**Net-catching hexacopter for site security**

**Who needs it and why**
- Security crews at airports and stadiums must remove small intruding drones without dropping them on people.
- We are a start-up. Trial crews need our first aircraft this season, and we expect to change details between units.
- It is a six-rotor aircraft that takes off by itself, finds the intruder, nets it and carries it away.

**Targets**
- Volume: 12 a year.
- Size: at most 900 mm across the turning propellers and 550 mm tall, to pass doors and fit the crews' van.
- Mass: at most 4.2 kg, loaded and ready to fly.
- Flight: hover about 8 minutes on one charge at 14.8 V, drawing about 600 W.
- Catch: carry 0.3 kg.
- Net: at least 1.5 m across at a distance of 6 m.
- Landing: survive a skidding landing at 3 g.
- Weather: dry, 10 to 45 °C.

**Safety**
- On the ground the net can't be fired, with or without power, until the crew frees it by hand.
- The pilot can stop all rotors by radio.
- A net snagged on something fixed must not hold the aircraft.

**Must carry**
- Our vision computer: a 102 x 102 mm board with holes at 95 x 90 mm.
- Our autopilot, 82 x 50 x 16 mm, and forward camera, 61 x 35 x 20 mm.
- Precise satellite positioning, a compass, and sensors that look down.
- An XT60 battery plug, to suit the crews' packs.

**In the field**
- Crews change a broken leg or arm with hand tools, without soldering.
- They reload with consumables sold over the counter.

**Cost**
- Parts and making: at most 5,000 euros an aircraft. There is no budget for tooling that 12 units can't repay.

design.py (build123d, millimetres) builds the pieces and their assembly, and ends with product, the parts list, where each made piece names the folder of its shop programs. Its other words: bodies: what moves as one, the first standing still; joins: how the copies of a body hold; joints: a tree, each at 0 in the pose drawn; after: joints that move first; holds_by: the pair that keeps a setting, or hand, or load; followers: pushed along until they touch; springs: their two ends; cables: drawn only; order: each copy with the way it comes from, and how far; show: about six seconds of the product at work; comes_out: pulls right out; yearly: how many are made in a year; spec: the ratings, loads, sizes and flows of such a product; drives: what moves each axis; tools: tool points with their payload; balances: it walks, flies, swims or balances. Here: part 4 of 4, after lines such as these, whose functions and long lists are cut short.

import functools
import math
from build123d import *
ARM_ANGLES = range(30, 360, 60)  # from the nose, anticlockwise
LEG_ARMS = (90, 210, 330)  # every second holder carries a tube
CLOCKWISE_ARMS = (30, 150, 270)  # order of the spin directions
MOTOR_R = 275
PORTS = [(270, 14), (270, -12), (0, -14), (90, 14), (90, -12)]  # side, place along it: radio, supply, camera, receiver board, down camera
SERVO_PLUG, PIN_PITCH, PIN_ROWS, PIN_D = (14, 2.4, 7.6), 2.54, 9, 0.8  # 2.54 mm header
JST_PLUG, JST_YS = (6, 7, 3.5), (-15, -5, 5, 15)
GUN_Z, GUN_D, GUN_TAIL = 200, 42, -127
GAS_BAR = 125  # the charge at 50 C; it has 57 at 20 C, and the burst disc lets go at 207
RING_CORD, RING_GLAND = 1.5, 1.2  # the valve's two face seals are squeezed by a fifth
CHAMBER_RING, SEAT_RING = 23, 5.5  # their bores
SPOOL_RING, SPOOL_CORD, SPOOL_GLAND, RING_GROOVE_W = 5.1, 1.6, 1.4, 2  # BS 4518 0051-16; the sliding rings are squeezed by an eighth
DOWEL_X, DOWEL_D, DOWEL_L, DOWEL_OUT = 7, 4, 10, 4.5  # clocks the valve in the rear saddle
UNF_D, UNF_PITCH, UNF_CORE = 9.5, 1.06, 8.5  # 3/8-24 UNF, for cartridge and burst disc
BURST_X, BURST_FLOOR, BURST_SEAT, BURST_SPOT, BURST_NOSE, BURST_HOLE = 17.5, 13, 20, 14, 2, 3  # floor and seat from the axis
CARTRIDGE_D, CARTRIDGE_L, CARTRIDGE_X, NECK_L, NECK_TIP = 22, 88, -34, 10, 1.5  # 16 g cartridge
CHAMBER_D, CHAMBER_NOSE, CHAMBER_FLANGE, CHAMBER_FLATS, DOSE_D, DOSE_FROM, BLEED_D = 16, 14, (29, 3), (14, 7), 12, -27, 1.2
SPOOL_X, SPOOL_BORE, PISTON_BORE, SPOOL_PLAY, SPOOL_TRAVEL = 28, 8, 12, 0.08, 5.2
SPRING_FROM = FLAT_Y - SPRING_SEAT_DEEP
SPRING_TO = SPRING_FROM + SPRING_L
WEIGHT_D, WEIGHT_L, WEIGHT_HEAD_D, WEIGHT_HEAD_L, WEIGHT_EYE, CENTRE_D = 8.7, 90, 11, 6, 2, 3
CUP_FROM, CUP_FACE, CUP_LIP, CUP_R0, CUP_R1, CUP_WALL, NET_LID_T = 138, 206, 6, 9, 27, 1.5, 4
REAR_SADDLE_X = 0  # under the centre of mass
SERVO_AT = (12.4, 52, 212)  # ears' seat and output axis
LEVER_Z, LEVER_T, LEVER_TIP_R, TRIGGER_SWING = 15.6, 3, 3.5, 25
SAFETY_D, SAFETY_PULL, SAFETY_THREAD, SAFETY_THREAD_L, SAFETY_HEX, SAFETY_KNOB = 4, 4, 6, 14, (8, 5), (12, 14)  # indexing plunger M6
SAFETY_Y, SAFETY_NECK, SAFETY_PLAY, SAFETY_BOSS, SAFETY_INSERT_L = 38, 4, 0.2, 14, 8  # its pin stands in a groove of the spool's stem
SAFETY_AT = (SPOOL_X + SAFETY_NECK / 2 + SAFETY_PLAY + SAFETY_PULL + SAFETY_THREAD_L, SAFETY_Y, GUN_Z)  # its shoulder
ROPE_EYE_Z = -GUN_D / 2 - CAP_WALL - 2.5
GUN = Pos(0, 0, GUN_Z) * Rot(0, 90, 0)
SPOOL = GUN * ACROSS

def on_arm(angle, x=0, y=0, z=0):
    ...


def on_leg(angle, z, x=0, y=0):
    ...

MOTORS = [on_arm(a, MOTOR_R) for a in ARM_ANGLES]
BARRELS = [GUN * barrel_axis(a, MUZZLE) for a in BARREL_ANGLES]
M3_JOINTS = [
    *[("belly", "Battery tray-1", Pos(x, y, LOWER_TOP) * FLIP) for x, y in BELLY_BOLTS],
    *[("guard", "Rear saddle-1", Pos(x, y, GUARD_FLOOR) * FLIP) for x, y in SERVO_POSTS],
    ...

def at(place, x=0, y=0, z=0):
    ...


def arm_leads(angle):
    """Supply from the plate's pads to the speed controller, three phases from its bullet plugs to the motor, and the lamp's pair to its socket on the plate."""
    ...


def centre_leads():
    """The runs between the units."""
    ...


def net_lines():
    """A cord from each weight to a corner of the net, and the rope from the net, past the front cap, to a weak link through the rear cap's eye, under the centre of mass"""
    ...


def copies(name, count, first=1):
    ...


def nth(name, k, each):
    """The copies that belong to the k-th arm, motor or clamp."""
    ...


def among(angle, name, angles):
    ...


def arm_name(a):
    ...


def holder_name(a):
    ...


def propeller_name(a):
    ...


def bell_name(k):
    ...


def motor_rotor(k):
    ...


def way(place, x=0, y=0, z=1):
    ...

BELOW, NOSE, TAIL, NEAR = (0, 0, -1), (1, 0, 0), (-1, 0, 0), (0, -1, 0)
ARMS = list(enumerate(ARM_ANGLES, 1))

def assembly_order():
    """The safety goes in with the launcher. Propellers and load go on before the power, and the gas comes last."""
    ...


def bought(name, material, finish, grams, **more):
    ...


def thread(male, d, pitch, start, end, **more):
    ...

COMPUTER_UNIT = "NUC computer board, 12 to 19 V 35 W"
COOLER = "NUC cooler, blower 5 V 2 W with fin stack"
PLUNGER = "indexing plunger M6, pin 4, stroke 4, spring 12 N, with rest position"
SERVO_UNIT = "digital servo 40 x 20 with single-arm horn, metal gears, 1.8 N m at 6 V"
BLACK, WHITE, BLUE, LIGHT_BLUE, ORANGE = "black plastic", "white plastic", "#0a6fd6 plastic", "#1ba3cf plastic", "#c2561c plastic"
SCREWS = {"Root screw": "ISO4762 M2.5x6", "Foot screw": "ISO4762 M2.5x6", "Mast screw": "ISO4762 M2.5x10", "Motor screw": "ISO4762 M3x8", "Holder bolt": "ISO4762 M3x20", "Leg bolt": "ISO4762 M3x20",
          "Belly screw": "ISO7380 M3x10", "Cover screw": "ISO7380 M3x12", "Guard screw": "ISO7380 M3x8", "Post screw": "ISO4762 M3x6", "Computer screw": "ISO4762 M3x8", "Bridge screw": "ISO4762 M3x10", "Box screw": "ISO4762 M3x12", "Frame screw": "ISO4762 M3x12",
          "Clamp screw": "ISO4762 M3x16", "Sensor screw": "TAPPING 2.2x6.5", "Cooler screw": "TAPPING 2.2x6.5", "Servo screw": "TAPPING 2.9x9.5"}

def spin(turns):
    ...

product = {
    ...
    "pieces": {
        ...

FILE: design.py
        "Compass": bought("compass and satellite module 42 mm, 5 V", "cased circuit board", "#55524e plastic", 20),
        "Front camera": bought("action camera 61 x 35 x 20, USB 5 V", "ABS", BLACK, 40),
        "Telemetry radio": bought("telemetry radio 433 MHz, USB 5 V, U.FL aerial socket", "cased circuit board", BLACK, 8),
        "Radio plug": bought("micro-USB plug with moulded lead", "PVC", BLACK, 2),
        "Telemetry aerial": bought("adhesive foil aerial 433 MHz, 80 x 12, with U.FL lead", "polyimide", BLACK, 1),
        "Shield can": bought("screening can 38.1 x 25.4", "nickel silver", "nickel", 3),
        "Antenna socket": bought("SMA socket, upright, with plug", "brass", "gold", 4),
        "Computer board": bought(COMPUTER_UNIT, "circuit board", "#22402f plastic", 120),
        "Computer sockets": bought(COMPUTER_UNIT, "steel and plastic", BLACK, 40),
        "Computer blower": bought(COOLER, "PBT", BLACK, 35),
        "Computer blower cover": bought(COOLER, "aluminium", "aluminium", 10),
        "Computer fins": bought(COOLER, "copper", "#8c7444 paint", 45),
        "Computer plug": bought("angled plug with moulded lead", "PVC", BLACK, 10),
        "Autopilot": bought("autopilot 82 x 50 x 16 with inertial sensors and barometer, 5 V", "cased circuit board", BLACK, 38),
        "Servo plug": bought("servo plug, 3 pins 2.54 mm, keyed", "PBT", BLACK, 0.6),
        "Signal plug": bought("JST GH plug, latching", "PBT", WHITE, 0.3),
        "Radio receiver": bought("radio control receiver 2.4 GHz, 5 V, with two wire aerials", "cased circuit board", BLACK, 12),
        "Power module": bought("power module 120 A with current sensor and 5 V 3 A output", "sleeved circuit board", BLACK, 25),
        "Converter": bought("step-down converter 6 V 5 A", "sleeved circuit board", "#27476e plastic", 14),
        "Battery": bought("lithium polymer pack 4S 14.8 V 6750 mAh 25C with balance lead", "lithium polymer", BLACK, 605),
        "Battery strap": bought("hook-and-loop strap 16 x 200", "webbing", "black fabric", 4, flexible=True),
        "Battery plug": bought("XT60 plug, female, 60 A, 180 A peak", "PA6", "#f2d49b plastic", 4),
        "Supply plug": bought("XT60 plug, male, 60 A, 180 A peak", "PA6", "#f2d49b plastic", 4),
        "Battery alarm": bought("cell voltage alarm for 4 cells", "sleeved circuit board", "#9fae9f plastic", 9),
        "Rangefinder": bought("laser rangefinder 14 m, 5 V", "ABS", BLACK, 12),
        "Down camera": bought("machine vision camera with M12 lens, USB 5 V", "aluminium", "black anodised", 22),
        "Burst disc": bought("burst disc plug for CO2, 3/8-24 UNF, 207 bar", "brass", "nickel", 7, threads=[thread(True, UNF_D, UNF_PITCH, (0, 0, BURST_NOSE + 0.3), (0, 0, BURST_SEAT - BURST_FLOOR + 0.5))]),
        "Gas cartridge": bought("CO2 cartridge 16 g, threaded 3/8-24", "steel", "zinc steel", 58, threads=[thread(True, UNF_D, UNF_PITCH, (0, 0, -NECK_TIP), (0, 0, -NECK_L - 2))]),
        "Safety body": bought(PLUNGER, "stainless steel 303", "stainless steel", 3, threads=[thread(True, SAFETY_THREAD, 1, (0, 0, -SAFETY_THREAD_L), (0, 0, 0))]),
        "Safety pin": bought(PLUNGER, "stainless steel 303", BLACK, 3.5),
        "Safety insert": {"bought": f"INSERT M{SAFETY_THREAD}x{SAFETY_INSERT_L}"},
        "Net": bought("catch net 2 x 2 m with 6 m of rope and 2 m of shock cord, folded", "cord", "white fabric", 40),
        # The valve's rings are of polyurethane, 90 Shore A, which CO2 neither blisters nor blows out of a groove
        "Spool ring": {"bought": f"ORING {SPOOL_RING}x{SPOOL_CORD}"},
        **{name: {"bought": f"ORING {bore}x{RING_CORD}"} for name, bore in (("Chamber ring", CHAMBER_RING), ("Seat ring", SEAT_RING))},
        "Valve dowel": {"bought": f"ISO2338 {DOWEL_D}x{DOWEL_L}"},
        "Weight ring": {"bought": "ORING 6.5x1.5"},
        "Servo case": bought(SERVO_UNIT, "pa6, glass-filled", BLACK, 57),
        "Servo lever": bought(SERVO_UNIT, "aluminium", "aluminium", 3),
        **{name: {"bought": size, "finish": "blackened steel"} for name, size in SCREWS.items()},
        "Lid screw": {"bought": "TAPPING 2.2x6.5"},
        "Board screw": {"bought": "TAPPING 2.2x6.5"},
        "Insert": {"bought": "INSERT M3x5"},
        "Holder nut": {"bought": "ISO10511 M3"},
        "Leg nut": {"bought": "ISO10511 M3"},
    },
    "bodies": {
        "frame": ["Lower plate-1"],
        **{f"rotor {k}": [*motor_rotor(k), propeller_name(a)] for k, a in ARMS},
        "lever": ["Servo lever-1"],
        "spool": ["Valve spool-1", *copies("Spool ring", 2)],
        "safety": ["Safety pin-1"],
        "net": ["Net-1", "Net lid-1"],
        **{f"weight {k}": [f"Weight-{k}", f"Weight ring-{k}"] for k in range(1, 5)},
    },
    "joins": [
        *[[f"Insert-{k}", host, "press"] for k, (_, host, _) in enumerate(M3_JOINTS, 1)], ["Safety insert-1", "Trigger guard-1", "press"],
        *[[name, held, "tie"] for k, a in ARMS for name in nth("Arm tie", k, 2) for held in (arm_name(a), f"Speed controller-{k}")],
        *[[f"Holder tie-{k}", holder_name(a), "tie"] for k, a in ARMS],
        *[[f"Motor shaft-{k}", bell_name(k), "press"] for k, _ in ARMS],
        *[[f"Lamp-{k}", holder_name(a), "glue"] for k, a in ARMS],
        *[[name, "Receiver board-1", "solder"] for name in ("Shield can-1", "Antenna socket-1")],
        # Hook-and-loop pads, which peel off to bare the bridge's screws and to free the alarm
        *[[name, "Bridge-1", "glue"] for name in ("Antenna base-1", "Compass-1", "Front camera-1")], ["Battery alarm-1", "Red arm-2", "glue"],
        # Adhesive foam tape, its thickness left out except at the dampers and the buffer
        *[[name, "Upper plate-1", "glue"] for name in ("Damper-1", "Damper-2", "Radio receiver-1")],
        *[[name, "Autopilot-1", "glue"] for name in copies("Damper", 2)],
        *[[name, "Lower plate-1", "glue"] for name in ("Power module-1", "Converter-1")],
        ["Telemetry radio-1", "Radio box-1", "glue"], ["Telemetry aerial-1", "Mast-1", "glue"], ["Battery buffer-1", "Battery tray-1", "glue"],
        *[["Battery strap-1", held, "tie"] for held in ("Battery-1", "Battery tray-1")],
        # Plugs hold by their contacts' springs or a latch, and come out by hand
        *[[name, "Autopilot-1", "press"] for name in copies("Servo plug", PIN_ROWS) + copies("Signal plug", len(JST_YS))],
        *[[name, "Computer sockets-1", "press"] for name in copies("Computer plug", len(PORTS))],
        ["Battery plug-1", "Supply plug-1", "press"], ["Radio plug-1", "Telemetry radio-1", "press"],
        ["Valve dowel-1", "Valve body-1", "press"],
        ["Piercer-1", "Gas chamber-1", "glue"],  # retaining compound, which seals it too
        ["Net cup-1", "Horn-1", "glue"],  # a silicone bead, which a blade cuts
        ["Net lid-1", "Net-1", "glue"],
        # Each saddle and its cap are a split clamp round the valve, 1 mm open; only their screws are listed
    ],
    "joints": [
        *[{"name": f"rotor {k}", "type": "hinge", "on": "frame", "moves": f"rotor {k}", "at": at(on_arm(a, MOTOR_R)), "axis": [0, 0, -1 if a in CLOCKWISE_ARMS else 1]} for k, a in ARMS],
        {"name": "safety", "type": "slide", "on": "frame", "moves": "safety", "at": SAFETY_AT, "axis": NOSE, "range": [0, SAFETY_PULL], "holds_by": ["Safety pin-1", "Safety body-1"]},
        {"name": "trigger", "type": "hinge", "on": "frame", "moves": "lever", "at": SERVO_AT, "axis": TAIL, "range": [0, TRIGGER_SWING], "after": {"safety": SAFETY_PULL}},
        {"name": "valve", "type": "slide", "on": "frame", "moves": "spool", "at": at(SPOOL), "axis": [0, -1, 0], "range": [0, SPOOL_TRAVEL], "after": {"safety": SAFETY_PULL}},
        # 1.3 g of gas throws the weights at 20 m/s (18 at 10 C), with 1.8 N s of recoil; their cords draw the net out, and it is fully open at 5.3 m of its 8 m of line; their flight stands as short slides
        {"name": "net", "type": "slide", "on": "frame", "moves": "net", "at": at(GUN, 0, 0, CUP_FACE), "axis": NOSE, "range": [0, 120], "comes_out": True, "holds_by": ["Net lid-1", "Net cup-1"]},
        *[{"name": f"weight {k}", "type": "slide", "on": "frame", "moves": f"weight {k}", "at": at(p), "axis": way(p), "range": [0, 200], "comes_out": True, "holds_by": [f"Weight ring-{k}", f"Barrel-{k}"]} for k, p in enumerate(BARRELS, 1)],
    ],
    "drives": [
        # 0.01 N m an ampere. A rotor gives 6 N at 0.093 N m in hover, 6.5 N at 0.1 with the catch, and 9.6 N at its peak
        *[{"joint": f"rotor {k}", "by": [f"Motor stator-{k}", bell_name(k)], "rated": 0.1, "peak": 0.15, "speed": 57000, "brake": False} for k, _ in ARMS],
        # The spring and the rings' friction take 90 N, 1.1 N m, for the 30 ms until the valve cracks; the servo then holds it for 10 s with 0.6 N m, while the cartridge empties
        {"joint": "trigger", "by": ["Servo case-1", "Servo lever-1"], "rated": 0.6, "peak": 1.8, "speed": 330, "brake": False},
    ],
    "followers": [{"joint": "valve", "between": ["Valve spool-1", "Servo lever-1"], "toward": -1}],
    "springs": [{"copy": "Valve spring-1", "from": ["frame", at(SPOOL, 0, 0, SPRING_FROM)], "to": ["spool", at(SPOOL, 0, 0, SPRING_TO)]}],
    "tools": [{"on": "Saddle cap-2", "at": [REAR_SADDLE_X, 0, GUN_Z + ROPE_EYE_Z], "payload_kg": 0.3}],
    # Rails
    #   14.8 V, 95 A peak, 40 A in hover: battery -> XT60 (the hard disconnect) -> power module -> lower plate, by 12 AWG leads
    #     six speed controllers, 15 A peak each, by 16 AWG pairs from the plate's pads; each drives its motor by three 16 AWG phases, and senses the rotor's place through them
    #     computer, 3 A, through the plate's 5 A fuse; converter, 1 A, through its 3 A fuse; six lamps, 20 mA each, each through a 0.25 A fuse and a JST GH socket
    #     the motors' rail has no fuse, which would drop the aircraft: the controllers limit their current, and alarm and autopilot watch the battery's volts
    #   5 V, 3 A: power module -> autopilot (with the volt and ampere signals) -> compass, rangefinder, radio receiver
    #   6 V, 5 A: converter -> the autopilot's servo rail -> trigger servo, 2.5 A at stall
    #   5 V, USB: computer -> front camera, down camera, telemetry radio, receiver board -> 3.3 V up the coaxial lead to the antenna
    # Signals: autopilot -> each speed controller and the servo by a three-core lead; autopilot <-> computer by a serial lead; battery's balance lead -> cell alarm
    # Aerials: telemetry radio -> foil aerial on the near mast by a coaxial lead; two wires on the radio receiver
    # Stop: the pilot's kill switch -> radio receiver -> autopilot ends the pulses to all six speed controllers and to the trigger,
    #   which gets none either until the pilot's enable switch is on. On the ground the safety pin locks the spool, with or without power
    "cables": [*[cable for a in ARM_ANGLES for cable in arm_leads(a)], *centre_leads(), *net_lines()],
    "order": assembly_order(),
    "show": [
        {"move": {"safety": SAFETY_PULL}, "seconds": 0.6},
        {"move": spin(1), "seconds": 1},
        {"move": spin(5), "seconds": 1.6, "steady": True},
        {"move": {**spin(6.5), "trigger": TRIGGER_SWING}, "seconds": 0.7, "steady": True},
        {"move": {**spin(9), "net": 120, **{f"weight {k}": 200 for k in range(1, 5)}}, "seconds": 1.1, "steady": True},
        {"move": {**spin(12), "trigger": 0}, "seconds": 1.3, "steady": True},
    ],
    # 440 at the six shafts at 80 %, and 50 for the electronics; four fifths of the 100 Wh pack last 8 minutes
    "spec": {"grams": 3400, "volts": 14.8, "watts": 600, "run_hours": 0.13,
             "loads": [{"on": "Safety pin-1", "newtons": 150, "way": NEAR, "at": [SPOOL_X + SPOOL_BORE / 2 - 1, SAFETY_Y, GUN_Z]},  # the servo stalled against it
                       {"on": "Recoil collar-1", "newtons": 350, "way": TAIL},
                       *[{"in": name, "bar": GAS_BAR} for name in ("Gas chamber-1", "Valve body-1", "Manifold-1", *copies("Barrel", 4))],
                       *[{"on": among(a, "Leg tube", LEG_ARMS), "newtons": 38, "way": way(Rot(0, 0, a), 0, 0.37, 0.93), "at": at(on_leg(a, 0))} for a in LEG_ARMS],  # a skidding landing at 3 g
                       *[{"on": f"Motor base-{k}", "newtons": 10, "way": [0, 0, 1], "at": at(p)} for k, p in enumerate(MOTORS, 1)]],  # full thrust
             "flows": [{"of": "CO2", "bar": GAS_BAR, "in": at(GUN, 0, 0, DOSE_FROM + 10), "out": at(BARRELS[0], 0, 0, -WEIGHT_L - 4), "open": {"safety": SAFETY_PULL, "trigger": TRIGGER_SWING}, "shut": {"trigger": 0}}]},
}
